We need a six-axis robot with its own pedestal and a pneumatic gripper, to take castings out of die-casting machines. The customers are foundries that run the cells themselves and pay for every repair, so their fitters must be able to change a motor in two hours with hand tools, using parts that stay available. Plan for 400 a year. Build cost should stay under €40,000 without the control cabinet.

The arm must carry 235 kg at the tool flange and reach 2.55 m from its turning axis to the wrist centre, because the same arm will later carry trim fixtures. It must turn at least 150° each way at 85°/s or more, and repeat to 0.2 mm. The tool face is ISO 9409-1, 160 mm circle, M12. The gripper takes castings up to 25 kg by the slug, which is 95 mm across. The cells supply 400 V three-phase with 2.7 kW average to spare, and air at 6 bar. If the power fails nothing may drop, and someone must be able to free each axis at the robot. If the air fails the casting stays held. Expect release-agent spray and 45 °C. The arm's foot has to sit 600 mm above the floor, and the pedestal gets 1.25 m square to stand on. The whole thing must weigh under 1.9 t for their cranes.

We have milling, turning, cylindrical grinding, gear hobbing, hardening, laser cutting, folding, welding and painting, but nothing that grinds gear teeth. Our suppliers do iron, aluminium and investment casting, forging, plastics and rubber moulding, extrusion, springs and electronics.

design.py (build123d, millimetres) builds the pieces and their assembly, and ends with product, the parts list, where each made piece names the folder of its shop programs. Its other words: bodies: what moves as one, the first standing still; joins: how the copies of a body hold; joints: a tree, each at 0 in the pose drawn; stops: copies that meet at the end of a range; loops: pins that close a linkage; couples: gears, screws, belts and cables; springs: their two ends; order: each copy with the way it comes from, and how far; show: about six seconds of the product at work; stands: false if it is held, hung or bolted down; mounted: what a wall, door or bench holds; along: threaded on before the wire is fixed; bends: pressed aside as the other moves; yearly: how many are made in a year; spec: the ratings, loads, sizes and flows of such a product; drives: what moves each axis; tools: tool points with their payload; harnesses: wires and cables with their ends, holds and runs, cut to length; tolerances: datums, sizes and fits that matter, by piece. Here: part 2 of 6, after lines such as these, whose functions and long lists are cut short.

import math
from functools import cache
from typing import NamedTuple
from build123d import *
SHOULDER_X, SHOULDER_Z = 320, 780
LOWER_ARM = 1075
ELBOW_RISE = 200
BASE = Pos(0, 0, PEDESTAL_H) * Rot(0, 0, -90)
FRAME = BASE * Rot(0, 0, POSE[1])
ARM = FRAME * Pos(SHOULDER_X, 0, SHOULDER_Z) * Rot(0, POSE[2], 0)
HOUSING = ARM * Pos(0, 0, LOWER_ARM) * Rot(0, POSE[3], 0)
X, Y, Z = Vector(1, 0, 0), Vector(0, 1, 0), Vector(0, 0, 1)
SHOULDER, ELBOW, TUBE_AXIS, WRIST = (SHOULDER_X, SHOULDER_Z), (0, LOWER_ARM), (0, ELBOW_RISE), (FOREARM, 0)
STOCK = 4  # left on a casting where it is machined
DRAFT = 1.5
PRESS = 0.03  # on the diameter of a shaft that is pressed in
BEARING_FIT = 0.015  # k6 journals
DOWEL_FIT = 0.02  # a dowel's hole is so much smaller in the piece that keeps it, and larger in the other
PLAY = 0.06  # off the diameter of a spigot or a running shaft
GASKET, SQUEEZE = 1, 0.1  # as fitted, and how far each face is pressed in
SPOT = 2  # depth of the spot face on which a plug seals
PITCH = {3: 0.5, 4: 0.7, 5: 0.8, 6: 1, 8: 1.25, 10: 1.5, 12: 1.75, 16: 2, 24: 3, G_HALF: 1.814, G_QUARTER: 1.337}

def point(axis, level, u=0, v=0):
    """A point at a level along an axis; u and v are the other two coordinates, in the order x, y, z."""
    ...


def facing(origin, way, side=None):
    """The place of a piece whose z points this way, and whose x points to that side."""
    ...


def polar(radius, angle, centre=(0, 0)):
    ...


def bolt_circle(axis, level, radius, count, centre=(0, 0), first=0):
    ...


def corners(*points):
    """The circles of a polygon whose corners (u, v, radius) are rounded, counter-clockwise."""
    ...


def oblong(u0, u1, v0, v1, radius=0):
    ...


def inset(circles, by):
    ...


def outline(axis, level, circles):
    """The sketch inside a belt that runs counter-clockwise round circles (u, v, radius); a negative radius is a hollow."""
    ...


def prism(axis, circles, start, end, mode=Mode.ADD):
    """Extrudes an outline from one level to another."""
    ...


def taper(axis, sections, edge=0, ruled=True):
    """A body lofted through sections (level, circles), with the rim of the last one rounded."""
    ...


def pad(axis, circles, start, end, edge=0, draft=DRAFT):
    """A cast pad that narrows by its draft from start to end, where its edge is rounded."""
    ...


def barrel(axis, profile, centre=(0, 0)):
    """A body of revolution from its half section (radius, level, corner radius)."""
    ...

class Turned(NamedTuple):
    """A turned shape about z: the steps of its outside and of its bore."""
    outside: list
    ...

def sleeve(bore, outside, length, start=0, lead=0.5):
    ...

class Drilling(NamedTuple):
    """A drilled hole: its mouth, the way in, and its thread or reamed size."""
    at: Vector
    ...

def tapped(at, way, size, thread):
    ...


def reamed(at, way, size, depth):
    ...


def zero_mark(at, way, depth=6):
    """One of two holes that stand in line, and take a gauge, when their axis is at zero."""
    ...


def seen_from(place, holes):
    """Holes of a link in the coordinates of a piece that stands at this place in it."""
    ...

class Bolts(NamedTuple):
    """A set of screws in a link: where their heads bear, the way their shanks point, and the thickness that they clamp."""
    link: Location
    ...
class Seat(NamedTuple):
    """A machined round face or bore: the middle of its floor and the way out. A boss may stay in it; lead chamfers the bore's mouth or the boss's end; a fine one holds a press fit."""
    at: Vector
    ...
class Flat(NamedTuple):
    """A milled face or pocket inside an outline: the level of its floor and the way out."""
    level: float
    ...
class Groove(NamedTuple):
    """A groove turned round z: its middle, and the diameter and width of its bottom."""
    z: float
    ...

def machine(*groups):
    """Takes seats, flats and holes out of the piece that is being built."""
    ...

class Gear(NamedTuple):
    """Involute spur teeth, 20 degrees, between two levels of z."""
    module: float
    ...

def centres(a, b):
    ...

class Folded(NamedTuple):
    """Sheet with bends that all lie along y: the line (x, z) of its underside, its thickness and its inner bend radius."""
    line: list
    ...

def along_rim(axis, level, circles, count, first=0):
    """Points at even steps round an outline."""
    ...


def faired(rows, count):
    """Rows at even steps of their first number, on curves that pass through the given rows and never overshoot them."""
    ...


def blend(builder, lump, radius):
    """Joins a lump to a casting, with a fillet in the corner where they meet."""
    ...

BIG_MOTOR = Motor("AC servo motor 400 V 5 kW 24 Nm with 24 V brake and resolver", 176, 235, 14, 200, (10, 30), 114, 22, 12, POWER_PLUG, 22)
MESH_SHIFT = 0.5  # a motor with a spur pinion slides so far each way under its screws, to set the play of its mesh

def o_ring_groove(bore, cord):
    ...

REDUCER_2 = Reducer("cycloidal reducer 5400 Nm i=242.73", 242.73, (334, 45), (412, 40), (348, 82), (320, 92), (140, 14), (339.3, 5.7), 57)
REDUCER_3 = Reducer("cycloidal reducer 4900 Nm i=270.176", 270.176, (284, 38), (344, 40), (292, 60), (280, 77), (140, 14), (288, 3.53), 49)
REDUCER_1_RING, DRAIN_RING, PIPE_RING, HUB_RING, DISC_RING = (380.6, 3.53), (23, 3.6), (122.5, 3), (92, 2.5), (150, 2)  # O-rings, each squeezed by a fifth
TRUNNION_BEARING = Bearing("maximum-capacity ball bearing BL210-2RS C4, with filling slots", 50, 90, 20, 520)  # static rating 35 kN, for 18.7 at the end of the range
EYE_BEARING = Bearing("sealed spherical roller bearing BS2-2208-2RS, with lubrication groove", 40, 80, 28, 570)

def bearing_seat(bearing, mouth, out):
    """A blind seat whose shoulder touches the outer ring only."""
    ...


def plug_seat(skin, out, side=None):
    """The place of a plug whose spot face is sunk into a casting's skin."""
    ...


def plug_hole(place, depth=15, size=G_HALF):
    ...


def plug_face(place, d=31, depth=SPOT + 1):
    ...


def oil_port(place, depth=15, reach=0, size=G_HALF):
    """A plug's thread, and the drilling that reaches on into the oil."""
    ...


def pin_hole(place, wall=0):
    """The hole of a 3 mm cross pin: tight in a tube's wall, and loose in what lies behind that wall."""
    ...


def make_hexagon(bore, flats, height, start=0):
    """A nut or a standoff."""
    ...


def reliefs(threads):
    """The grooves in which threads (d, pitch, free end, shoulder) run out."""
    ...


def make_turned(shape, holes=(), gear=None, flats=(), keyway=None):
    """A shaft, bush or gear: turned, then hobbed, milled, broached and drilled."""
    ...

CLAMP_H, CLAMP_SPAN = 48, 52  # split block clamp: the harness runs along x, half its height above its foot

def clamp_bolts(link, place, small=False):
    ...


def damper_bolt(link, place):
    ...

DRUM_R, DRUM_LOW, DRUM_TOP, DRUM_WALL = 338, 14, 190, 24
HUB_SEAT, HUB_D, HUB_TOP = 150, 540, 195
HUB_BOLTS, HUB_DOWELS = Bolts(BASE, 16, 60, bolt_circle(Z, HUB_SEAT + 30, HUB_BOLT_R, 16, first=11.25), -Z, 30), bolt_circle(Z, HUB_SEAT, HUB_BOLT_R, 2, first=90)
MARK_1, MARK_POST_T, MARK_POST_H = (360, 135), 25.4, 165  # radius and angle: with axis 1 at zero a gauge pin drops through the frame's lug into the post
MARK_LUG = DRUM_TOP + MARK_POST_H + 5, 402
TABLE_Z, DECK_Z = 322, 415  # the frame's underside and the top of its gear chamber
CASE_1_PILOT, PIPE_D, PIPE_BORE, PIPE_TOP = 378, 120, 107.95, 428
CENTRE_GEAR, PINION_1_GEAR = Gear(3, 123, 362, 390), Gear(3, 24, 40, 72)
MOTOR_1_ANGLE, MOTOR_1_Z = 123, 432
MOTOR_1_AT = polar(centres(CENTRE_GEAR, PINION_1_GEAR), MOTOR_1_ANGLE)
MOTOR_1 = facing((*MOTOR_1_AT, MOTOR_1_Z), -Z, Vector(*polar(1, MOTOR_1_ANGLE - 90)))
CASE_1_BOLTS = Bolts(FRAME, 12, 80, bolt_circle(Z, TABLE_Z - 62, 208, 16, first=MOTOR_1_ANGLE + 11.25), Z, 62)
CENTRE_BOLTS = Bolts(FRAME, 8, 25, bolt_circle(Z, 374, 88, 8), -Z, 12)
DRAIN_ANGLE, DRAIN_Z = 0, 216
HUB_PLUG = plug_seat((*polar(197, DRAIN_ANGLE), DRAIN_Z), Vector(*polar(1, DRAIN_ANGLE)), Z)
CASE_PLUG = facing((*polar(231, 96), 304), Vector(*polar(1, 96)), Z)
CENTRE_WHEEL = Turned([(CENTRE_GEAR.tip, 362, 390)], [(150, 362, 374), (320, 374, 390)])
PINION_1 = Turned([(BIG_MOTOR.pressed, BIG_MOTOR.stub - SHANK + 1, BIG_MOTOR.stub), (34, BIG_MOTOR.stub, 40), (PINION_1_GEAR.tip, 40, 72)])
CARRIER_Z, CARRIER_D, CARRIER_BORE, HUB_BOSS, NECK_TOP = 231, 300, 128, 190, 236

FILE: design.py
CARRIER_BOLTS = Bolts(BASE, 16, 60, bolt_circle(Z, CARRIER_Z - 30, 120, 12, first=DRAIN_ANGLE + 15), Z, 30)
DRAIN = Pos(*polar(120, DRAIN_ANGLE), CARRIER_Z)  # the oil leaves the carrier between two screws, and runs out to the hub's plug
PIPE_FLANGE, PIPE_FLANGE_T = 138, 4  # caught between hub and carrier
HUB_TOOLING = [Drilling(p, -Z, 8.5, 45) for p in bolt_circle(Z, HUB_TOP, 208, 4, first=45)]
HUB_SEATS = [Seat(Z * HUB_SEAT, -Z, HUB_D + 12, STOCK + 2), Seat(Z * (DRUM_TOP + 1), -Z, HUB_D + 40, DRUM_TOP + 1 - HUB_SEAT, 1, HUB_D - 5 * PLAY), Seat(Z * (CARRIER_Z - 30), -Z, 272, 6, boss=208),
             Seat(Z * CARRIER_Z, Z, CARRIER_D, NECK_TOP - CARRIER_Z, 1), Seat(Z * (CARRIER_Z - PIPE_FLANGE_T), Z, PIPE_FLANGE + 2, PIPE_FLANGE_T),
             Seat(Z * (HUB_BOSS - 1), Z, PIPE_D, CARRIER_Z - PIPE_FLANGE_T - HUB_BOSS + 1, 1, fine=True), *HUB_BOLTS.spot_faces(28, 20), plug_face(HUB_PLUG)]
HUB_HOLES = [*HUB_BOLTS.clear(), *CARRIER_BOLTS.clear(), *[reamed(p, Z, 12 + DOWEL_FIT, HUB_TOP - HUB_SEAT + 2) for p in HUB_DOWELS], *oil_port(HUB_PLUG, reach=80), Drilling(DRAIN.position, -Z, 8.5, CARRIER_Z - DRAIN_Z)]
CABLE_PIPE = Turned([(PIPE_D + 3 * PRESS, HUB_BOSS, CARRIER_Z - PIPE_FLANGE_T), (PIPE_FLANGE, CARRIER_Z - PIPE_FLANGE_T, CARRIER_Z - 0.3), (CARRIER_BORE - 0.3, CARRIER_Z - 0.3, CARRIER_Z + 14), (PIPE_D, CARRIER_Z + 14, PIPE_TOP)],
                    [(PIPE_BORE, HUB_BOSS, PIPE_TOP)], 1)
PIPE_GROOVE = Groove(CARRIER_Z + 7, CARRIER_BORE - 1.6 * PIPE_RING[1], 4)
PIPE_PIN = facing((0, -PIPE_D / 2, PIPE_TOP - 7), Y)  # keeps the guide in
PIPE_GUIDE = Turned([(PIPE_BORE + 0.08, -14, 0), (124, 0, 8)], [(98, -14, 8)], 2)
PIPE_GUIDE_HOLES = seen_from(Pos(0, 0, PIPE_TOP), [pin_hole(PIPE_PIN, (PIPE_D - PIPE_BORE) / 2)])


@cache
def hub_skin():
    low, rim, web = HUB_SEAT - STOCK, HUB_D / 2 + STOCK, CARRIER_Z - 33
    with BuildPart() as skin:
        add(barrel(Z, [(226, low), (rim, low), (rim - 1, HUB_TOP), (196, HUB_TOP, 4), (195, NECK_TOP, 3), (56, NECK_TOP), (55, HUB_BOSS), (80, HUB_BOSS, 3), (82, web, 3), (158, web, 10), (164, 158, 8), (222, 158, 3)]))
        add(taper(Z, [(HUB_TOP - 5, oblong(180, 197, -19, 19, 3)), (NECK_TOP - 3, oblong(180, 197, -18, 18, 3))]).moved(Rot(0, 0, DRAIN_ANGLE)))
    return skin.part


def make_turret_hub():
    with BuildPart() as hub:
        add(hub_skin())
        machine(HUB_SEATS, HUB_TOOLING + HUB_HOLES)
    return hub.part


def make_reducer_1_carrier():
    with BuildPart() as carrier:
        revolve(Turned([(CARRIER_D - PLAY, CARRIER_Z, 262), (312, 262, 308), (CARRIER_D - PLAY, 308, 332)], [(CARRIER_BORE, CARRIER_Z, 250.8), (176, 250.8, 270.2), (160, 270.2, 332)], 1).section(), Axis.Z)
        add(o_ring_groove(*DRAIN_RING).moved(DRAIN), mode=Mode.SUBTRACT)
        machine([*CARRIER_BOLTS.threads(), Drilling(DRAIN.position, Z, 14, 102)])
    return carrier.part


def make_reducer_1_case():
    with BuildPart() as case:
        revolve(Turned([(392, 238, 286), (458, 286, TABLE_Z), (CASE_1_PILOT - PLAY, TABLE_Z, 332)], [(340, 238, 262), (314, 262, 308), (340, 308, 332)], 1).section(), Axis.Z)
        with Locations(*CASE_1_BOLTS.heads):
            Cylinder(15, 30, align=(Align.CENTER, Align.CENTER, Align.MIN))
        with Locations(CASE_PLUG):
            Cylinder(16, 12, align=(Align.CENTER, Align.CENTER, Align.MAX))
        add(o_ring_groove(*REDUCER_1_RING).moved(facing((0, 0, TABLE_Z), -Z)), mode=Mode.SUBTRACT)
        machine(CASE_1_BOLTS.clear() + [plug_hole(CASE_PLUG)])
    return case.part


def make_reducer_1_sleeve():
    return make_turned(Turned([(175, 251, 270), (159.9, 270, 340), (200, 340, 362), (150 - PLAY, 362, 372)], [(130, 251, 372)]), CENTRE_BOLTS.threads())


def make_centre_wheel():
    return make_turned(CENTRE_WHEEL, CENTRE_BOLTS.clear(), CENTRE_GEAR)


def make_pinion_1():
    return make_turned(PINION_1, gear=PINION_1_GEAR)


def make_cable_pipe():
    return make_turned(CABLE_PIPE, [pin_hole(PIPE_PIN)], flats=[PIPE_GROOVE])


def make_pipe_guide():
    return make_turned(PIPE_GUIDE, PIPE_GUIDE_HOLES)


# ================================================================ frame
CHEEK_Y, CHEEK_RING_Y, MOTOR_2_Y, PANEL_Y, BODY_Y = 80, 232, 240, 229, -150
TRUNNION, BALANCER_Y, EAR_GAP, EAR_T = (-365, 632), -190, 170, 40
NEAR_EAR_Y, FAR_EAR_Y = BALANCER_Y + EAR_GAP, BALANCER_Y - EAR_GAP
# The pin bends at 9 kN m and takes 7 kJ before it could slip over the base's lug
STOP_PIN_X, STOP_PIN_Z, STOP_SHANK, STOP_SOCKET, STOP_BOSS_R = 292, 350, 42, 70, 40
STOP_SCREW_Z = STOP_PIN_Z + 10
CASE_2 = facing(point(Y, CHEEK_Y, *SHOULDER), -Y)
MOTOR_2 = facing(point(Y, MOTOR_2_Y, *SHOULDER), -Y, -Z)
CASE_2_BOLTS = Bolts(FRAME, 12, 60, bolt_circle(Y, CHEEK_Y - REDUCER_2.flange[1], 190, 32, SHOULDER), Y, REDUCER_2.flange[1])
EAR_BOLTS = Bolts(FRAME, 16, 50, [(x, FAR_EAR_Y - 26, z) for x, z in ((-222, 452), (-258, 404), (-208, 404), (-160, 404))], Y, 26)
EAR_DOWELS = [(-262, 474), (-120, 404)]  # they carry the 4.8 kN m of the springs' pull
FRAME_PLUG = plug_seat(point(Y, CHEEK_RING_Y, *polar(140, -88, SHOULDER)), Y)
FILL_PLUGS = [plug_seat((52, -88, DECK_Z), Z), plug_seat(point(Y, 212, *polar(232, 68, SHOULDER)), Y)]  # of axes 1 and 2
FRAME_CLAMP = facing((85, 0, 476), Z)
GLAND_HOLE = 50  # the plugs pass it
FRAME_GLAND = facing((80, 138, 548), -X)
PARTITION_GLAND, PARTITION_T = facing((210, 36, 464), -Y), 12  # the partition shuts the boards off from the open side of the frame
STOP_LUG_R, STOP_LUGS = 246, [(-39, -54, -14), (163, 174, 150)]  # of axis 2: the angles of the nose that a buffer meets, of the heel, and of the end of the web before the nose
MARK_2 = (242, 72)  # radius and angle
COVER_T = 3.04
BOARD_COVER = corners((150, 392, 20), (338, 392, 20), (402, 478, 20), (402, 540, 20), (150, 540, 20))
BOARD_COVER_BOLTS = Bolts(FRAME, 6, 16, [(x, PANEL_Y + GASKET + COVER_T, z) for x, z in ((162, 404), (326, 400), (391, 529), (276, 532), (161, 529))], -Y, GASKET + COVER_T)
STAY_T = 4.76
STAY_BOLTS = Bolts(FRAME, 8, 20, [(x, BODY_Y - STAY_T, 404) for x in (185, 220)], Y, STAY_T)
BLANKING_BOLTS = Bolts(FRAME, 8, 12, [point(Y, CHEEK_RING_Y, *polar(143, a, SHOULDER)) for a in (38, 84)], -Y, 0)  # they shut the threads for a motor fan
# The holes by which the casting is screwed to the mill's table stay open in the cradle and its ear
FRAME_TOOLING = [*[Drilling(Vector(x, y, 425), -Z, 8.5, 50) for x, y in ((-250, -90), (-250, -175), (-250, -260), (-190, -260), (-130, -260), (-190, -175))],
                 Drilling(FRAME_PLUG.position + Y * SPOT, -Y, 8.5, 40), *[Drilling(Vector(x, 34, z), -Y, 8.5, 60) for x, z in ((-345, 540), (-300, 540), (-255, 540), (-215, 530), (-265, 590))]]
FRAME_SEATS = [Seat(Vector(0, 0, TABLE_Z), -Z, 470, STOCK + 2), Seat(Vector(0, 0, TABLE_Z + 22), -Z, CASE_1_PILOT, 22, 1), Seat(Vector(0, 0, 408), -Z, 150, 12, 1),
               Seat(Vector(STOP_PIN_X, 0, STOP_PIN_Z), -Z, 2 * STOP_BOSS_R + 4, STOCK + 2), Seat(Vector(STOP_PIN_X, 0, STOP_PIN_Z + STOP_SOCKET), -Z, STOP_SHANK, STOP_SOCKET, 1),
               *BIG_MOTOR.seat(MOTOR_1, 270, MESH_SHIFT), *BIG_MOTOR.seat(MOTOR_2, 250),
               Seat(CASE_2.position, -Y, REDUCER_2.flange[0] + 6, STOCK + 2), Seat(CASE_2.position + Y * 48, -Y, REDUCER_2.pilot[0], 48, 1),
               Seat(point(Y, NEAR_EAR_Y, *TRUNNION), -Y, 124, STOCK + 2), *bearing_seat(TRUNNION_BEARING, point(Y, NEAR_EAR_Y, *TRUNNION), -Y),
               Flat(PANEL_Y, Y, inset(BOARD_COVER, -3), 6), *map(plug_face, FILL_PLUGS)]
EAR_PAD = Flat(FAR_EAR_Y, -Y, oblong(-310, -70, 350, 525, 12), STOCK + 2)
FRAME_HOLES = [*CASE_1_BOLTS.threads(), *CASE_2_BOLTS.threads(), *BIG_MOTOR.bolts(FRAME, MOTOR_1).threads(), *BIG_MOTOR.bolts(FRAME, MOTOR_2).threads(), *EAR_BOLTS.threads(),
               *[reamed((x, FAR_EAR_Y, z), Y, 20 - DOWEL_FIT, 22) for x, z in EAR_DOWELS], *BOARD_COVER_BOLTS.threads(), *STAY_BOLTS.threads(), *clamp_bolts(FRAME, FRAME_CLAMP).threads(),
               *oil_port(FRAME_PLUG), *oil_port(FILL_PLUGS[0], 21), *oil_port(FILL_PLUGS[1]), Drilling(FILL_PLUGS[1].position, -Y, 18, 64), zero_mark(point(Y, CHEEK_Y - STOCK, *polar(*MARK_2, SHOULDER)), Y, 12),
               tapped((STOP_PIN_X + STOP_BOSS_R, 0, STOP_SCREW_Z), -X, 10, 23), zero_mark((*polar(*MARK_1), MARK_LUG[1]), -Z, MARK_LUG[1] - MARK_LUG[0] + 2),
               *BLANKING_BOLTS.threads(), tapped((MOTOR_1 * Pos(96, -42, 12)).position, -Plane(MOTOR_1).x_dir, 8, 12)]
STOP_PIN = Turned([(32, -133, -84), (STOP_SHANK - 3 * PLAY, -72, STOP_SOCKET)], lead=1)


@cache
def frame_skin():
    with BuildPart() as skin:
        add(pad(Y, [(150, 412, 48), (290, 480, 116), (*SHOULDER, 252)], CHEEK_Y - STOCK, 200, 26))
        blend(skin, barrel(Y, [(0, 150), (216, 150), (216, 198), (160, 220, 4), (157, CHEEK_RING_Y, 4), (123, CHEEK_RING_Y), (121, MOTOR_2_Y + STOCK), (0, MOTOR_2_Y + STOCK)], SHOULDER), 14)
        blend(skin, pad(Y, corners((108, 425, 40), (170, 370, 40), (345, 370, 90), (456, 540, 16), (330, 606, 60), (108, 600, 16)), 120, PANEL_Y + 3, 10), 8)
        add(pad(Y, corners((103, 398, 14), (200, 367, 40), (345, 367, 90), (446, 524, 16), (250, 524, 200), (103, 610, 16)), 110, BODY_Y, 6))
        # boss of the oil filler, sensor pads and the two lugs that the lower arm's dampers meet
        add([pad(Y, [(*polar(r, a, SHOULDER), size)], 110, top, 5) for r, a, size, top in ((222, 184, 20, 214), (166, 186, 18, 236))])
        add(pad(Y, [(*polar(r, a, SHOULDER), size) for r, a, size in ((232, 64, 30), (228, 74, 28), (205, 68, 20))], 110, 212, 5))
        add([pad(Y, oblong(x - 18, x + 18, z - 18, z + 18, 8), 150, 206, 3) for x, z in (polar(222, 13, SHOULDER), polar(224, 100, SHOULDER))])
        for nose, heel, web in STOP_LUGS:
            add(pad(Y, [(*polar(r, a, SHOULDER), 20) for a, r in sorted([(nose, STOP_LUG_R + 2), (heel, STOP_LUG_R - 8), (web, STOP_LUG_R - 16)])], CHEEK_Y - 2, 150, 5))
            add(pad(Y, [(*polar(r, a, SHOULDER), 19) for a, r in ((nose, STOP_LUG_R), (heel, STOP_LUG_R - 10))], 100, 15, 5))
        add(pad(Z, oblong(SHOULDER_X - 40, SHOULDER_X + 40, CHEEK_Y - 2, 150, 6), 1015, 1032.5))  # for the plate with the zero mark
        # turntable with the seat of motor 1
        add(barrel(Z, [(0, TABLE_Z - STOCK), (232, TABLE_Z - STOCK), (231, 348, 5), (222, 352, 5), (205, DECK_Z, 14), (0, DECK_Z)]))
        add([taper(Z, [(340, oblong(190, 227, -8, 8, 5)), (DECK_Z - 6, oblong(190, 212, -6, 6, 4))], 3).moved(Rot(0, 0, a)) for a in (62, 84, 166)])  # ribs
        add(pad(Z, oblong(112, 318, -97, 97, 36), 343, MOTOR_1_Z + STOCK, 3).moved(Rot(0, 0, MOTOR_1_ANGLE)))
        add(pad(Z, oblong(290, MARK_1[0] + 11, -14, 14, 8), *MARK_LUG, 3).moved(Rot(0, 0, MARK_1[1])))  # lug with the zero mark of axis 1
        prism(Y, oblong(-200, 0, 300, 480), 297, 320, Mode.SUBTRACT)  # the casting rests on this flat while its cheek is bored
        add(pad(Y, corners((-45, 405, 4), (125, 405, 4), (125, 565, 4)), 78, 104, 3))
        add(pad(Z, oblong(68, 112, -38, 38, 6), 400, FRAME_CLAMP.position.Z))
        add(pad(X, [(FRAME_GLAND.position.Y, FRAME_GLAND.position.Z, GLAND_HOLE / 2 + 8)], 115, FRAME_GLAND.position.X))
        blend(skin, pad(Z, [(STOP_PIN_X, 0, STOP_BOSS_R)], 385, STOP_PIN_Z - STOCK), 5)
        add(pad(Y, corners((205, 326, 3), (234, 326, 6), (266, 372, 3), (205, 372, 3)), 26, -26, 3))  # rib from the turntable to the stop pin's boss
        # cradle of the balancer
        blend(skin, pad(Z, [(-250, -20, 42), (-250, -312, 40), (-130, -312, 40), (-20, -130, 62), (-110, -20, 40)], 425, 378, 16), 8)
        add(pad(Y, [(-255, 406, 36), (-128, 406, 36), (-255, 470, 36)], -318, FAR_EAR_Y - STOCK))
        add(pad(Y, [(*TRUNNION, 68), (-238, 430, 56), (-165, 430, 48)], NEAR_EAR_Y + 2, 34, 14))
        add(pad(Y, [(*TRUNNION, 58)], 0, NEAR_EAR_Y - STOCK))
    return skin.part


@cache
def frame_room():
    with BuildPart() as room:
        pilot = CASE_1_PILOT / 2 - STOCK
        add(barrel(Z, [(0, 280), (pilot, 280), (pilot, 336), (194, 345), (194, 396, 5), (64, 396), (64, 450), (0, 450)]))
        prism(Z, [(*MOTOR_1_AT, 46)], 357, 470)
        add(pad(Z, oblong(150, 298, -78, 78, 20), 362, 400).moved(Rot(0, 0, MOTOR_1_ANGLE)))
        pilot = REDUCER_2.pilot[0] / 2 - STOCK
        add(barrel(Y, [(0, 40), (pilot, 40), (pilot, 132), (182, 132, 3), (188, 116, 4), (230, 116, 10), (228, 178, 24), (190, 182, 30), (130, 204, 20), (46, 204), (46, 290), (0, 290)], SHOULDER))
        # the compartment for boards and harness
        prism(Y, corners((122, 424, 12), (216, 424, 20), (246, 392, 15), (330, 392, 40), (404, 500, 10), (245, 500, 200), (122, 574, 10)), BODY_Y - 40, 185)
        add(pad(Z, [(STOP_PIN_X, 0, STOP_BOSS_R + 2)], 385, STOP_PIN_Z + STOP_SOCKET + 16, 8), mode=Mode.SUBTRACT)
        x, y, z = PARTITION_GLAND.position
        prism(Y, corners((110, 410), (210, 410), (240, 385), (420, 385), (420, 580), (110, 580)), y, y + PARTITION_T, Mode.SUBTRACT)
        prism(Y, [(x, z, GLAND_HOLE / 2)], y, y + PARTITION_T)
        prism(Y, corners((122, 470, 10), (385, 470, 10), (440, 556, 6), (245, 492, 252), (112, 630, 6)), 102, 180)
        prism(Y, inset(BOARD_COVER, 16), 140, 280)
        prism(X, oblong(-50, y - 2, 478, 545, 14), 101, 150)
        x, y, z = FRAME_GLAND.position
        prism(X, [(y, z, GLAND_HOLE / 2)], x - 2, 135)
    return room.part


def make_frame():
    with BuildPart() as frame:
        add(frame_skin())
        add(frame_room(), mode=Mode.SUBTRACT)
        machine([*FRAME_SEATS, EAR_PAD, plug_face(FRAME_PLUG)], FRAME_TOOLING, FRAME_HOLES)
    return frame.part


def make_stop_pin():
    return make_turned(STOP_PIN)


EAR_SEATS = [Flat(FAR_EAR_Y, Y, [(*TRUNNION, 82), (-262, 408, 54), (-128, 408, 52)], STOCK + 2), *bearing_seat(TRUNNION_BEARING, point(Y, FAR_EAR_Y, *TRUNNION), Y), *EAR_BOLTS.spot_faces(28, 16)]
EAR_HOLES = [*EAR_BOLTS.clear(), *[reamed((x, FAR_EAR_Y, z), -Y, 20 + DOWEL_FIT, 22) for x, z in EAR_DOWELS]]


@cache
def ear_skin():
    return pad(Y, [(*TRUNNION, 68), (-262, 408, 40), (-128, 408, 38), (-120, 640, -150)], FAR_EAR_Y + STOCK, FAR_EAR_Y - EAR_T, 10)


def make_balancer_ear():
    with BuildPart() as ear:
        add(ear_skin())
        machine(EAR_SEATS, EAR_HOLES)
    return ear.part


# The stay carries the harness clamp below the lower arm's foot; its x is the frame's y.
STAY = Folded([(-365, 590), (-365, 378), (BODY_Y, 378), (BODY_Y, 420)], STAY_T, 6)
STAY_PLACE = Rot(0, 0, 90)
STAY_CLAMP = facing((215, STAY.line[0][0] + STAY_T, 570), Y, Z)
STAY_CLAMP_BOLTS = Bolts(FRAME, 6, 20, [(STAY_CLAMP * Pos(0, s * CLAMP_SPAN / 2, -STAY_T)).position for s in (-1, 1)], Y, STAY_T)


def make_harness_stay():
    with BuildPart() as stay:
        prism(Y, STAY.section(), -255, -170)
        machine(seen_from(STAY_PLACE, STAY_BOLTS.clear() + STAY_CLAMP_BOLTS.clear()))
    return stay.part


# ---------------------------------------------------------------- boards, behind the cover on the frame's cheek
COVER_Y = PANEL_Y + GASKET  # the cover's inner face
BOARD_T = 1.6
BRAKE_BOARD, BRAKE_BOARD_HOLES, BRAKE_STANDOFF = (132, 40), [(x, y) for x in (-61, 61) for y in (-15, 15)] + [(0, 0)], 10
BUTTONS = [(-45 + 18 * k, 0) for k in range(6)]
BRAKE_BOARD_AT = facing((305, COVER_Y - BRAKE_STANDOFF - BOARD_T, 498), Y)
SMB, SMB_HOLES, SMB_STANDOFF = (124, 60), [(x, y) for x in (-57, 57) for y in (-25, 25)], 40
SMB_AT = facing((250, COVER_Y - SMB_STANDOFF, 443), -Y)
BATTERY_LID_Y, BATTERY_LID_T = COVER_Y + COVER_T + GASKET, 1.9  # the battery comes out with its lid
BATTERY_LID_AT = facing((250, BATTERY_LID_Y, 440), -Y)
BATTERY_AT = BATTERY_LID_AT * Pos(12, 0)  # its socket lies beside it, in the window
BATTERY_LID, BATTERY_WINDOW = oblong(199, 301, 406, 474, 6), oblong(207, 293, 419, 461, 6)
BATTERY_LID_BOLTS = Bolts(FRAME, 3, 6, [(BATTERY_LID_AT * Pos(x, y, -BATTERY_LID_T)).position for x in (-44, 44) for y in (-27, 27)], -Y, BATTERY_LID_T + GASKET)
SPARE_HOLE, SPARE_HOLE_D = facing((213, COVER_Y + COVER_T, 502), Y), 12  # for the socket of a seventh axis
BATTERY_BOLTS = Bolts(FRAME, 3, 6, [(BATTERY_AT * Pos(x, 0, -BATTERY_LID_T)).position for x in (-18, 18)], -Y, BATTERY_LID_T)
BRAKE_SPOTS, SMB_SPOTS = ([(place * Pos(x, y)).position for x, y in holes] for place, holes in ((BRAKE_BOARD_AT, BRAKE_BOARD_HOLES), (SMB_AT, SMB_HOLES)))
STANDOFF_BOLTS = Bolts(FRAME, 3, 6, [(p.X, COVER_Y + COVER_T, p.Z) for p in BRAKE_SPOTS + SMB_SPOTS], -Y, COVER_T)
BOARD_BOLTS = Bolts(FRAME, 3, 6, BRAKE_SPOTS + [p - Y * BOARD_T for p in SMB_SPOTS], Y, BOARD_T)
GUARD, GUARD_L = Folded([(-12, 17), (-12, 0), (10, 0)], 1.52, 2), 130
GUARD_AT = facing((BRAKE_BOARD_AT.position.X, COVER_Y + COVER_T + GASKET, BRAKE_BOARD_AT.position.Z), Y, Z)
GUARD_BOLTS = Bolts(FRAME, 3, 6, [(GUARD_AT * Pos(0, y, GUARD.thickness)).position for y in (-58, 58)], -Y, GUARD.thickness + GASKET)
SEAL_BOLTS = Bolts(FRAME, 4, 6, [(GUARD_AT * Pos(15, y, 0)).position for y in (-42, 0, 42)], -Y, GASKET)
BUTTON_HOLES = [Drilling((BRAKE_BOARD_AT * Pos(x, y)).position, Y, 9, 20) for x, y in BUTTONS]
# Half sections (radius, height over the cover) of the outside and the hollow of a dome in the button seal, and of the blister over the middle standoff's screw
BUTTON_DOME = [(5.2, 0.8), (3.6, 2.5), (0, 2.5)], [(4.4, -SQUEEZE), (4.4, 0.5), (3.2, 1.8), (2.2, 1.8), (2, 0.8), (0, 0.8)]
SCREW_BLISTER = [(3.7, 0.8), (3.6, 4), (0, 4)], [(2.9, -SQUEEZE), (2.8, 3.2), (0, 3.2)]
BOARD_COVER_HOLES = GUARD_BOLTS.threads(COVER_T) + SEAL_BOLTS.threads(COVER_T) + BATTERY_LID_BOLTS.threads(COVER_T)


def board_cover_blank():
    with BuildPart() as cover:
        prism(Y, BOARD_COVER, COVER_Y, COVER_Y + COVER_T)
        prism(Y, BATTERY_WINDOW, COVER_Y, COVER_Y + COVER_T, Mode.SUBTRACT)
        machine(BOARD_COVER_BOLTS.clear() + STANDOFF_BOLTS.clear() + BUTTON_HOLES, [Seat(SPARE_HOLE.position, -Y, SPARE_HOLE_D, COVER_T)])
    return cover.part


def make_board_cover():
    with BuildPart() as cover:
        add(board_cover_blank())
        machine(BOARD_COVER_HOLES)
    return cover.part


def make_cover_plug():
    with BuildPart() as plug:
        revolve(Turned([(SPARE_HOLE_D + 1.2, -COVER_T - 2, -COVER_T), (SPARE_HOLE_D + 0.4, -COVER_T, 0), (SPARE_HOLE_D + 10, 0, 3)]).section(), Axis.Z)
    return plug.part


def make_gasket(axis, level, outside, inside, holes, ears=()):
    with BuildPart() as gasket:
        faces = level - SQUEEZE, level + GASKET + SQUEEZE
        prism(axis, outside, *faces)
        if inside:
            prism(axis, inside, *faces, Mode.SUBTRACT)
        for ear in ears:
            prism(axis, [ear], *faces)
        machine([Seat(h.at + axis * (level - 1 - h.at.dot(axis)), axis, h.d, GASKET + 2) for h in holes])
    return gasket.part


def make_board_gasket():
    return make_gasket(Y, PANEL_Y, BOARD_COVER, inset(BOARD_COVER, 16), BOARD_COVER_BOLTS.clear())


def make_battery_gasket():
    return make_gasket(Y, COVER_Y + COVER_T, BATTERY_LID, BATTERY_WINDOW, BATTERY_LID_BOLTS.clear())


def make_battery_lid():
    with BuildPart() as lid:
        prism(Y, BATTERY_LID, BATTERY_LID_Y, BATTERY_LID_Y + BATTERY_LID_T)
        machine(BATTERY_LID_BOLTS.clear() + BATTERY_BOLTS.clear())
    return lid.part


def button_domes(hollow):
    shapes = [*[(hole.at, BUTTON_DOME[hollow]) for hole in BUTTON_HOLES], (GUARD_AT.position, SCREW_BLISTER[hollow])]
    return [barrel(Y, [(r, COVER_Y + COVER_T + h) for r, h in [(0, line[0][1]), *line]], (p.X, p.Z)) for p, line in shapes]


def button_seal_skin():
    x, _, z = GUARD_AT.position
    half = [(GUARD_L / 2, -9), (GUARD_L / 2, 3), (GUARD_L / 2 - 18, 21)]
    with BuildPart() as skin:
        add(make_gasket(Y, COVER_Y + COVER_T, corners(*[(x + s * u, z + v, 3) for s in (1, -1) for u, v in half[::s]]), None, GUARD_BOLTS.clear() + SEAL_BOLTS.clear()))
        add(button_domes(False))
    return skin.part


def make_button_seal():
    """A closed boot. Each dome springs back by itself and then stands 0.8 clear of its plunger, so the rubber cannot hold a brake off."""
    with BuildPart() as seal:
        add(button_seal_skin())
        add(button_domes(True), mode=Mode.SUBTRACT)
    return seal.part

def make_button_guard():
    with BuildPart() as guard:
        prism(Y, GUARD.section(), -GUARD_L / 2, GUARD_L / 2)
        for pair in zip(BUTTONS[::2], BUTTONS[1::2]):
            prism(Z, [(y, x, 5.5) for x, y in pair], 0, GUARD.thickness, Mode.SUBTRACT)
        machine(seen_from(GUARD_AT, GUARD_BOLTS.clear()))
    return guard.part


def make_board(size, holes):
    with BuildPart() as board:
        with BuildSketch():
            Rectangle(*size)
            with Locations(*holes):
                Circle(1.6, mode=Mode.SUBTRACT)
        extrude(amount=BOARD_T)
    return board.part


def make_brake_board():
    return make_board(BRAKE_BOARD, BRAKE_BOARD_HOLES)


def make_measurement_board():
    return make_board(SMB, SMB_HOLES)


def make_battery():
    with BuildPart() as battery:
        add(pad(Z, oblong(-28, 28, -17, 17, 6), 0, 36, 2, draft=0))
        machine(seen_from(BATTERY_AT, BATTERY_BOLTS.threads()))
    return battery.part


# ================================================================ lower arm
# Rows along the arm: z, its back and front edges (x), its faces on the motor side and on the far side (y), and the wall on the motor side.
ARM_ROWS = [(0, -205, 205, -45, -292, 12), (110, -172, 226, -47, -296, 12), (230, -106, 245, -58, -302, 12), (320, -95, 248, -82, -310, 12), (450, -112, 233, -126, -322, 12),
            (620, -139, 213, -172, -336, 12), (770, -162, 192, -185, -346, 36), (900, -174, 175, -185, -350, 53), (LOWER_ARM, -168, 168, -185, -350, 53)]
ARM_WALL, ARM_BEVEL = 12, (45, 75)
# The far wall slopes in toward foot and head, along these lines (y, z). A round opening in each slope leads to the screws and lets the harness through;
# the rim that stays carries the arm's twist past the opening, and at the foot it holds the fork's outer lug
FOOT_SLOPE, FOOT_RIM, FOOT_OPENING = [(-312, 235), (-222, -230)], 18, [(0, 0, 144), (35, 48, 120)]
HEAD_SLOPE, HEAD_RIM, HEAD_OPENING = [(-356, 880), (-272, 1260)], ARM_WALL, [(*ELBOW, 146), (0, 1015, 110)]
FOOT_Y, FOOT_WEB = CHEEK_Y - REDUCER_2.output[1], 28
RING_Y = -128  # the seat of reducer 3 on the arm housing
HEAD_Y, HEAD_WEB = RING_Y - REDUCER_3.output[1], 30
OUTPUT_2, OUTPUT_3 = facing((0, CHEEK_Y, 0), -Y), facing((0, RING_Y, LOWER_ARM), -Y)
FOOT_RING_BOLTS = Bolts(ARM, 16, 50, bolt_circle(Y, FOOT_Y - FOOT_WEB, 118, 20), Y, FOOT_WEB)
HEAD_RING_BOLTS = Bolts(ARM, 12, 45, bolt_circle(Y, HEAD_Y - HEAD_WEB, 118, 33, ELBOW), Y, HEAD_WEB)
CRANK = 190  # the balancer's pin lies on the line from the shoulder to the trunnions when the arm is upright
EYE = polar(CRANK, math.degrees(math.atan2(TRUNNION[1] - SHOULDER_Z, TRUNNION[0] - SHOULDER_X)))
EYE_SLOT, EYE_BOSS_Y, EYE_PIN_Y, EYE_PIN_HEAD = 24, -262, -237, 79
EYE_COLLAR, EYE_SPACER_Y = 50, BALANCER_Y + EYE_SLOT + 3  # the pin's collar and a spacer hold the bearing between machined faces, clear of the cored slot
EYE_FORK, EYE_FORK_R = [(EYE[0] + 50, EYE[1] + 130, 40), (EYE[0] - 120, EYE[1], 90), (EYE[0] + 62, EYE[1] - 118, 44)], 20  # cored, with round ends
EYE_PIN_AT, EYE_PIN_BOLTS = facing(point(Y, EYE_PIN_Y, *EYE), Y), Bolts(ARM, 6, 16, bolt_circle(Y, EYE_PIN_Y - 6, 33, 3, EYE, 60), Y, 6)
BUFFERS = [polar(266, a) for a in (57, 87)]
BUFFER_Y, BUFFER_L, BUFFER_PIN = 16, 34, 36
STOP_3_R, ELBOW_BUFFER_Y = 228, HEAD_Y - 6  # the gear case swings over them
ELBOW_BUFFERS = [polar(STOP_3_R, a, ELBOW) for a in (-112, -130)]
MARK_3 = (186, -90)  # radius and angle
BUFFER_SEATS = [point(Y, BUFFER_Y, *p) for p in BUFFERS] + [point(Y, ELBOW_BUFFER_Y, *p) for p in ELBOW_BUFFERS]
ARM_CLAMPS = [facing((70, -280, 250), Y, Z), facing((0, -324, 830), Y, Z)]
CLAMP_WALL = 32
ARM_CLAMP_BOLTS = Bolts(ARM, 6, 45, [(place * Pos(0, s * CLAMP_SPAN / 2, -CLAMP_WALL)).position for place in ARM_CLAMPS for s in (-1, 1)], Y, CLAMP_WALL)
ARM_PLUG, ARM_WINDOW = Pos(52, -135, 475) * Rot(-73.4, 0, 0) * Rot(0, DRAFT, 0), oblong(-23, 23, -32, 32, 18)  # the window for the core's print, in the sloping face
ARM_DAMPER = facing((212, -226, 682), X)
CLIP_SEATS = [Vector(x, -81, 335) for x in (65, 100)]  # for the clip of a dress pack
ARM_TOOLING = [Drilling(p, -Y, 8.5, 40) for y, centre in ((FOOT_Y, (0, 0)), (HEAD_Y, ELBOW)) for p in bolt_circle(Y, y, 86, 6, centre, 90)]
ARM_SEATS = [*[seat for y, web, centre, d in ((FOOT_Y, FOOT_WEB, (0, 0), 360), (HEAD_Y, HEAD_WEB, ELBOW, 310)) for seat in (
                 Seat(point(Y, y, *centre), Y, d, STOCK + 2), Seat(point(Y, y - 18, *centre), Y, REDUCER_2.spigot[0], 12, 1), Seat(point(Y, y - web, *centre), -Y, 266, 6, boss=206))],
             Seat(point(Y, EYE_PIN_Y, *EYE), -Y, EYE_PIN_HEAD + 3, 32), Seat(point(Y, EYE_SPACER_Y, *EYE), -Y, EYE_COLLAR - DOWEL_FIT, EYE_SPACER_Y - EYE_PIN_Y, 1, fine=True),
             Seat(point(Y, EYE_SPACER_Y + 18, *EYE), -Y, EYE_BEARING.bore - DOWEL_FIT, 18, fine=True),
             *[Seat(p, Y, 80, BUFFER_L, 1, BUFFER_PIN) for p in BUFFER_SEATS]]
ARM_HOLES = [*FOOT_RING_BOLTS.clear(), *HEAD_RING_BOLTS.clear(), *ARM_CLAMP_BOLTS.clear(), *EYE_PIN_BOLTS.threads(), *damper_bolt(ARM, ARM_DAMPER).threads(), *[tapped(p, -Y, 8, 10) for p in CLIP_SEATS],
             zero_mark(point(Y, BUFFER_Y - 6, *polar(*MARK_2)), -Y, 12), zero_mark(point(Y, HEAD_Y - 4, *polar(*MARK_3, ELBOW)), -Y, 12)]


def arm_section(back, front, near, far):
    """Nearly flat on the motor side and bevelled on the far side; both faces fall from the parting by the draft."""
    fall, (across, deep) = math.tan(math.radians(DRAFT)), ARM_BEVEL
    return corners((back, near + back * fall, 20), (back, far + deep, 40), (back + across, far - (back + across) * fall, 26), (0, far, 900),
                   (front - across, far + (front - across) * fall, 26), (front, far + deep, 40), (front, near - front * fall, 20), (0, near, 900))


def arm_body(hollow):
    sections = [(z, inset(arm_section(back, front, near - (wall - ARM_WALL) * hollow, far), ARM_WALL * hollow)) for z, back, front, near, far, wall in faired(ARM_ROWS, 19)]
    ends = [Solid.revolve(outline(Z, z, circles).split(Plane.YZ), 180, Axis((0, 0, z), turn)) for (z, circles), turn in ((sections[0], Y), (sections[-1], -Y))]
    joint = lambda face: face.geom_type == GeomType.PLANE and abs(face.normal_at().Z) > 0.99
    return Solid(Shell([face for lump in (taper(Z, sections, ruled=False), *ends) for face in lump.faces() if not joint(face)]))


def slope_off(slope, rim=0):
    """Takes away what lies beyond a slope of the far wall, or beyond the inside of its rim."""
    prism(X, corners(*[(y + rim, z) for y, z in slope], *[(-400, z) for _, z in slope[::-1]]), -300, 300, Mode.SUBTRACT)


@cache
def lower_arm_skin():
    with BuildPart() as skin:
        add(arm_body(False))
        slope_off(FOOT_SLOPE)
        slope_off(HEAD_SLOPE)
        add(barrel(Y, [(0, HEAD_Y - 6), (98, HEAD_Y - 6), (101, HEAD_Y + STOCK), (148, HEAD_Y + STOCK), (152, HEAD_Y - 4), (258, HEAD_Y - 4, 8), (275, -160), (0, -160)], ELBOW), mode=Mode.SUBTRACT)
        add(barrel(Y, [(0, -70), (186, -70), (172, FOOT_Y + STOCK), (101, FOOT_Y + STOCK), (98, FOOT_Y - 6), (0, FOOT_Y - 6)]))
        add(pad(Y, [(*polar(268, 48), 30), (*polar(280, 68), 42), (*polar(268, 88), 32), (*polar(215, 68), 20)], -110, -44, 8))
        add([pad(Y, [(*p, 25)], -60, BUFFER_Y + BUFFER_L) for p in BUFFERS])
        add(pad(Y, [(*p, 27) for p in BUFFERS], -58, BUFFER_Y - 6, 3))  # a rib backs each buffer's pin with the other's
        add([pad(Y, [(x, z, 14)], y - 25, y, 4) for x in (-26, 126) for z, y in ((400, -102), (550, -150))])  # bosses for a dress pack
        add([pad(Y, [(p.X, p.Z, 12)], p.Y - 14, p.Y, 3) for p in CLIP_SEATS])
        add([pad(Y, [(24, 747, 10)], -200, -180, 3), *[pad(Y, [(x, 515, 14)], -318, -336, 3) for x in (-50, 80)]])
        add([pad(Y, [(x, z, 14)], -340, -356, 3) for x in (-85, 85) for z in (810, 885)])
        add([pad(Y, [(*p, 25)], HEAD_Y - 20, ELBOW_BUFFER_Y + BUFFER_L) for p in ELBOW_BUFFERS])
        add([pad(Y, [(p.X, p.Z, 14)], p.Y + 16, p.Y, 3) for p in ARM_CLAMP_BOLTS.heads])
        add(pad(X, oblong(-254, -198, 652, 712, 8), 196, ARM_DAMPER.position.X))
        add(eye_boss())
    return skin.part


def eye_boss():
    return pad(Y, [(*EYE, 56)], -66, EYE_BOSS_Y, 8, draft=0.5)


def eye_fork():
    with BuildPart() as slot:
        prism(Y, EYE_FORK, BALANCER_Y - EYE_SLOT, BALANCER_Y + EYE_SLOT)
        fillet(slot.edges().filter_by(Plane.XZ), EYE_FORK_R)
    return slot.part.solid()


@cache
def lower_arm_room():
    with BuildPart() as room:
        add(arm_body(True))
        slope_off(FOOT_SLOPE, FOOT_RIM)
        slope_off(HEAD_SLOPE, HEAD_RIM)
        prism(Y, HEAD_OPENING, -380, -255)
        prism(Y, [(0, 0, 150)], -100, FOOT_Y - FOOT_WEB - 3)
        prism(Y, [(*ELBOW, 140)], -380, HEAD_Y - HEAD_WEB - 2)
        add(Flat(-30, Z, ARM_WINDOW, 60).solid().moved(ARM_PLUG))
        prism(Y, [(*EYE, 53)], -300, -122, Mode.SUBTRACT)
        prism(Y, [(*EYE, 38)], -122, -84)
        prism(Y, FOOT_OPENING, -320, -90)
        for p in (place.position for place in ARM_CLAMPS):
            prism(Y, oblong(p.X - 38, p.X + 38, p.Z - 18, p.Z + 18, 8), p.Y - 30, p.Y, Mode.SUBTRACT)
        prism(X, oblong(-244, -208, 664, 700, 8), 182, 220, Mode.SUBTRACT)
    return room.part


def make_lower_arm():
    with BuildPart() as arm:
        add(lower_arm_skin())
        add(eye_fork(), mode=Mode.SUBTRACT)
        add(lower_arm_room(), mode=Mode.SUBTRACT)
        machine(ARM_SEATS, ARM_TOOLING + ARM_HOLES)
    return arm.part


def make_blind_grommet(window):
    with BuildPart() as plug:
        prism(Z, inset(window, -0.2), -10, 1)
        add(pad(Z, inset(window, -3), 0.5, 3.5, 2))
    return plug.part


# ================================================================ balancer
EYE_NOW = (FRAME.inverse() * ARM * Pos(point(Y, BALANCER_Y, *EYE))).position - point(Y, BALANCER_Y, *TRUNNION)
EYE_X = math.dist(TRUNNION, SHOULDER) - CRANK  # with the rod right in
PULLED = EYE_NOW.length - EYE_X
BALANCER = FRAME * Pos(point(Y, BALANCER_Y, *TRUNNION)) * Rot(0, -math.degrees(math.atan2(EYE_NOW.Z, EYE_NOW.X)), 0)
ROD = BALANCER * Pos(PULLED, 0, 0)
ALONG_X = facing((0, 0, 0), X)
CAN_R, CAN_BORE, CAN_BACK, CAN_FRONT, CAN_NOSE, LID_T = 162, 147, -138, 364, 384, 12.7
ROD_D, GUIDE_D, BUSH_D, BUSH_L, GUIDE_BACK, GUIDE_FRONT = 40, 90, 60, 40, 215, 400
PISTON_X, EYE_SHANK, EYE_T = -97, 98, 38.1
SPRING_STEP, SPRING_PLAY, SPRING_GRINDING = 12, 3, 0.2  # the bar's ends are rolled to a taper, so the grinder only skims them


class Spring(NamedTuple):
    """A coil spring with so many active coils. A spigot of the piston and a pocket in the can's floor centre it; both lie so far back from the innermost."""
    wire: float
    outside: float
    coils: float
    free: float
    back: float

    @property
    def place(self):
        return ALONG_X * Pos(0, 0, PISTON_X - self.back - SPRING_GRINDING)

    @property
    def spigot(self):
        return self.outside - 2 * self.wire - SPRING_PLAY

    @property
    def pocket(self):
        """The line (radius, x) of the pocket's wall."""
        return [((self.outside + SPRING_PLAY) / 2, CAN_FRONT - self.back - depth) for depth in (SPRING_STEP, 0)]


# 83 N/mm and 21 to 37 kN together, nested 7 apart. At the end of the range they are 262 long and bear 715 to 735 MPa, where EN 13906-1 allows such bar about 830.
# It asks for 36 to spare: they are solid at 225 as coiled and at 208 or less once ground, and the arm's buffer touches at 255.
SPRINGS = {"outer": Spring(25, 280, 6, 720, 2 * SPRING_STEP), "middle": Spring(20, 216, 8.25, 720, SPRING_STEP), "inner": Spring(16, 162, 11, 680, 0)}
SPRING_FITTED = CAN_FRONT - PISTON_X - PULLED
LID_BOLTS = Bolts(BALANCER, 10, 30, bolt_circle(X, CAN_BACK - LID_T, 166, 16, first=11.25), X, LID_T)
JACK_HOLES = [tapped(p, X, 16, LID_T + 4) for p in bolt_circle(X, CAN_BACK - LID_T, 100, 2)]  # two long screws here push the piston and take the springs' load off the eye; set screws close the holes
WIPER_L = 7
FRONT_BUSH_X = GUIDE_FRONT - WIPER_L - BUSH_L
GUIDE_BOLTS = Bolts(BALANCER, 10, 30, bolt_circle(X, GUIDE_FRONT, 60, 6), -X, GUIDE_FRONT - CAN_NOSE)
CAN_SEATS = [*[seat for way in (Y, -Y) for seat in (Seat(way * EAR_GAP, way, 104, TRUNNION_BEARING.width, 1, TRUNNION_BEARING.bore - PLAY), Seat(way * (EAR_GAP - 3), way, 104, 3, boss=60))]]
CAN_ENDS = [Seat(X * CAN_BACK, -X, 380, STOCK + 2), Seat(X * CAN_NOSE, X, 200, STOCK + 2), Seat(X * (CAN_FRONT - 2), X, GUIDE_D, CAN_NOSE - CAN_FRONT + 2, 1)]
CAN_HOLES = [*LID_BOLTS.threads(), *GUIDE_BOLTS.threads(CAN_NOSE - CAN_FRONT), Drilling(Vector(118, 14, 176), -Y, 14, 30)]
ROD_GUIDE = Turned([(78, GUIDE_BACK, CAN_FRONT), (GUIDE_D - PLAY, CAN_FRONT, CAN_NOSE), (144, CAN_NOSE, GUIDE_FRONT)],
                   [(BUSH_D, GUIDE_BACK, GUIDE_BACK + BUSH_L), (54, GUIDE_BACK + BUSH_L, FRONT_BUSH_X), (BUSH_D, FRONT_BUSH_X, GUIDE_FRONT)], 1)
GUIDE_BUSH = sleeve(ROD_D, BUSH_D + 3 * PRESS, BUSH_L)  # pressing it in takes up 0.07 of the rod's play
PISTON_BACK, PISTON_FRONT = PISTON_X - 37, PISTON_X + 26
PISTON_FACES = [PISTON_BACK, *[PISTON_X - spring.back for spring in SPRINGS.values()], PISTON_FRONT]
PISTON = Turned(list(zip([286, *[spring.spigot for spring in SPRINGS.values()]], PISTON_FACES, PISTON_FACES[1:])), [(70, PISTON_BACK, PISTON_X - 2), (24.1, PISTON_X - 2, PISTON_FRONT)], 1)
PULL_ROD = Turned([(24, PISTON_BACK + 2, PISTON_FRONT), (ROD_D - 3 * PLAY, PISTON_FRONT, EYE_X - EYE_SHANK), (24, EYE_X - EYE_SHANK, EYE_X - EYE_SHANK + 34)], lead=1)
PULL_ROD_THREADS = [(24, PITCH[24], *PULL_ROD.outside[0][1:]), (24, PITCH[24], *PULL_ROD.outside[2][:0:-1])]
EYE_SHAPE = [(0, 0, 55), *corners((-EYE_SHANK, 28, 4), (-EYE_SHANK, -28, 4), (0, -28), (0, 28))[:2]]
EYE_SEATS = [Seat(Y * (-EYE_BEARING.width / 2), Y, EYE_BEARING.seat, (EYE_T + EYE_BEARING.width) / 2, 1, fine=True), Seat(Y * (-EYE_T / 2 - 1), Y, 72, 10)]
EYE_GROOVE = Flat(EYE_BEARING.width / 2 - 0.5, Y, oblong(-29, 29, -70, 70, 10), (EYE_T - EYE_BEARING.width) / 2 + 0.5)  # it passes the spacer as the eye swings in
NIPPLE = facing(Z * EYE_SHAPE[0][2], Z)  # its taper thread seals; it feeds the groove in the bearing's outer ring
EYE_THREADS = [tapped((-EYE_SHANK, 0, 0), X, 24, 39), tapped(NIPPLE.position, -Z, 6, 7)]
EYE_HOLES = [*EYE_THREADS, Drilling(NIPPLE.position, -Z, 3, 17)]
EYE_COLLAR_L = BALANCER_Y - EYE_BEARING.width / 2 - EYE_PIN_Y
EYE_PIN = Turned([(EYE_PIN_HEAD, -6, 0), (EYE_COLLAR + BEARING_FIT, 0, EYE_COLLAR_L), (EYE_BEARING.bore + BEARING_FIT, EYE_COLLAR_L, 91)], lead=1)
EYE_PIN_HOLES = [*seen_from(EYE_PIN_AT, EYE_PIN_BOLTS.clear()), tapped((0, 0, -6), Z, 16, 26)]  # the thread is for the puller
EYE_SPACER = sleeve(EYE_BEARING.bore + 0.2, EYE_COLLAR - 0.1, EYE_SPACER_Y - BALANCER_Y - EYE_BEARING.width / 2 - 0.1)


@cache
def balancer_skin():
    with BuildPart() as skin:
        add(barrel(X, [(0, CAN_BACK - STOCK), (CAN_BORE - 2, CAN_BACK - STOCK), (184, CAN_BACK - 1.5), (184, -102, 10), (CAN_R, -86, 12), (CAN_R, 352, 18), (132, 359, 4), (126, 372, 8), (92, 378, 3), (88, CAN_NOSE + 1.5), (40, CAN_NOSE + STOCK), (0, CAN_NOSE + STOCK)]))
        for side in (-1, 1):
            add(barrel(Y, [(0, side * 140), (50, side * 140), (46, side * (EAR_GAP + 1)), (30, side * (EAR_GAP + 3)), (29, side * (EAR_GAP + 20)), (0, side * (EAR_GAP + 20))]))
        prism(Y, [(118, 174, 17), (104, 152, 10), (132, 152, 10)], -12, 12)  # lifting lug
    return skin.part


@cache
def balancer_room():
    pockets = [corner for spring in SPRINGS.values() for corner in spring.pocket]
    return barrel(X, [(0, CAN_BACK - 70), (CAN_BORE, CAN_BACK - 66), (CAN_BORE, pockets[0][1] - SPRING_STEP), *[(*corner, 1) for corner in pockets], (GUIDE_D / 2 - STOCK, CAN_FRONT), (GUIDE_D / 2 - STOCK, CAN_NOSE + 70), (0, CAN_NOSE + 72)])


def make_balancer_housing():
    with BuildPart() as can:
        add(balancer_skin())
        add(balancer_room(), mode=Mode.SUBTRACT)
        machine(CAN_ENDS + CAN_SEATS, CAN_HOLES)
    return can.part


def balancer_lid_blank():
    with BuildPart() as lid:
        with BuildSketch(Plane.XY.offset(CAN_BACK - LID_T)):
            Circle(181)
        extrude(amount=LID_T)
        machine(seen_from(ALONG_X, LID_BOLTS.clear()))
    return lid.part


def make_balancer_lid():
    with BuildPart() as lid:
        add(balancer_lid_blank())
        machine(seen_from(ALONG_X, JACK_HOLES))
    return lid.part


def make_rod_guide():
    return make_turned(ROD_GUIDE, seen_from(ALONG_X, GUIDE_BOLTS.clear()))


def make_guide_bush():
    return make_turned(GUIDE_BUSH)


def make_piston():
    return make_turned(PISTON)


def make_piston_nut():
    with BuildPart() as nut:  # with a nylon insert
        add(make_hexagon(24, 36, 21.5))
        revolve(sleeve(24, 33.8, 7.2, 21.5).section(), Axis.Z)
    return nut.part


def make_pull_rod():
    return make_turned(PULL_ROD, flats=reliefs(PULL_ROD_THREADS))


def rod_eye_blank():
    with BuildPart() as eye:
        prism(Y, EYE_SHAPE, -EYE_T / 2, EYE_T / 2)
    return eye.part


def make_rod_eye():
    with BuildPart() as eye:
        add(rod_eye_blank())
        machine([*EYE_SEATS, EYE_GROOVE], EYE_HOLES)
    return eye.part


def make_grease_nipple():
    with BuildPart() as nipple:
        revolve(Turned([(6, -5.5, 3), (4.5, 3, 6), (6.5, 6, 10)]).section(), Axis.Z)
        with BuildSketch():
            RegularPolygon(3.5, 6, major_radius=False)
        extrude(amount=3)
    return nipple.part


def make_eye_pin():
    return make_turned(EYE_PIN, EYE_PIN_HOLES)


def make_eye_spacer():
    return make_turned(EYE_SPACER)


def make_spring(which):
    wire, outside, *_ = SPRINGS[which]
    with BuildPart() as spring:
        with BuildSketch(Plane.XY.offset(SPRING_GRINDING)):
            Circle(outside / 2)
            Circle(outside / 2 - wire, mode=Mode.SUBTRACT)
        extrude(amount=SPRING_FITTED)
    return spring.part


def make_outer_spring():
    return make_spring("outer")


def make_middle_spring():
    return make_spring("middle")


def make_inner_spring():
    return make_spring("inner")


# ================================================================ arm housing and axis 4
# Two spur stages, 143/14 and 118/12
CASE_FRONT, CASE_FLOOR, CASE_BACK, COVER_BACK, CAP_BACK = -146, -166, -240, -280, -366
MOTOR_4_X, NOSE_X, SEAL_BACK = -126, 222, -288
TUBE_GEAR, ROLL_SHAFT_GEAR = Gear(2.5, 118, -236, -196, -0.4), Gear(2.5, 12, -238, -192, 0.4)
ROLL_WHEEL_GEAR, PINION_4_GEAR = Gear(1.25, 143, -192, -170, -0.4), Gear(1.25, 14, 42, 68, 0.4)
MOTOR_4_AT = (246, ELBOW_RISE - 46)
_far, _a, _b = math.dist(MOTOR_4_AT, TUBE_AXIS), centres(TUBE_GEAR, ROLL_SHAFT_GEAR), centres(ROLL_WHEEL_GEAR, PINION_4_GEAR)
ROLL_SHAFT_AT = polar(_a, math.degrees(math.atan2(MOTOR_4_AT[1] - ELBOW_RISE, MOTOR_4_AT[0]) + math.acos((_a**2 + _far**2 - _b**2) / (2 * _a * _far))), TUBE_AXIS)
CASE_3 = facing((0, RING_Y, 0), -Y)
MOTOR_3 = facing((0, -20, 0), -Y, X)
MOTOR_4 = facing(point(X, MOTOR_4_X, *MOTOR_4_AT), -X, -Z)
CASE_TOP, CASE_RIM, COVER_FLANGE = 390, 22, 8
CASE_HEEL = (-176, -16, 184)  # round where it passes the lower arm
CASE_CREASES = [(316, 84), (316, 256), (78, CASE_TOP), (-88, CASE_TOP), (-176, 290)]  # between the gear case's flat sides
GEAR_CASE, CASE_JOINT = (corners(CASE_HEEL, *[(*p, radius) for p in CASE_CREASES]) for radius in (14, 40))
COVER_SIDE = corners((CASE_BACK + 40, -52, 12), (CASE_BACK + 40, 456, 12), (COVER_BACK, 348, 30), (COVER_BACK, 70, 30))  # the cover's back falls away above and below the cap
FRONT_BEARING_X, REAR_BEARING_X = 168, CASE_FLOOR
CASE_3_BOLTS = Bolts(HOUSING, 12, 60, bolt_circle(Y, RING_Y - REDUCER_3.flange[1], 157, 24, first=7.5), Y, REDUCER_3.flange[1])
CASE_SCREWS, CASE_SCREW_LINE, COVER_GRIP = 16, inset(CASE_JOINT, 12), GASKET + COVER_FLANGE
GEAR_COVER_BOLTS = Bolts(HOUSING, 6, 20, along_rim(X, CASE_BACK - COVER_GRIP, CASE_SCREW_LINE, CASE_SCREWS), X, COVER_GRIP)  # sunk in from the back
CASE_DOWELS = [(p.Y, p.Z) for p in sorted(along_rim(X, 0, CASE_SCREW_LINE, CASE_SCREWS, 0.5), key=lambda p: abs(p.Y - ROLL_SHAFT_AT[0]))[:2]]  # either side of the roll shaft, whose load they take from the cover
CAP_SCREW_R, CAP_SCREW_ANGLES, CAP_GRIP = 104, (-20, 100, 220), 50
CAP_BOLTS = Bolts(HOUSING, 6, 60, [point(X, COVER_BACK - CAP_GRIP, *polar(CAP_SCREW_R, a, TUBE_AXIS)) for a in CAP_SCREW_ANGLES], X, CAP_GRIP)
CAP_ANGLE = -60
CAP_WAY = Vector(0, *polar(1, CAP_ANGLE))
CAP_TURN, CAP_SLOT_X, CAP_SLOT_W = Pos(0, *TUBE_AXIS) * Rot(CAP_ANGLE, 0, 0), -352, 26
CAP_GLAND = CAP_TURN * facing((CAP_SLOT_X + 14, 124, 0), Y)
# The cable lug is an angle on the gear case's underside; its x runs backward and its z away from the case.
LUG_FOOT, LUG_EYE, LUG_W, LUG_FROM_CREASE, LUG_OVERHANG = 44, 44, 48, 178, 8
CABLE_LUG = Folded([(-LUG_FOOT, 0), (0, 0), (0, LUG_EYE + LUG_W / 2)], COVER_T, 3)
CASE_SLOPE = math.degrees(math.atan2(CASE_CREASES[0][1] - CASE_HEEL[1], CASE_CREASES[0][0] - CASE_HEEL[0]))
LUG_AT = Pos(CASE_BACK - STOCK, *CASE_CREASES[0]) * Rot(CASE_SLOPE, 0, 0) * Rot(0, -DRAFT, 0) * facing((-LUG_OVERHANG, -LUG_FROM_CREASE, 0), -Z, -X)
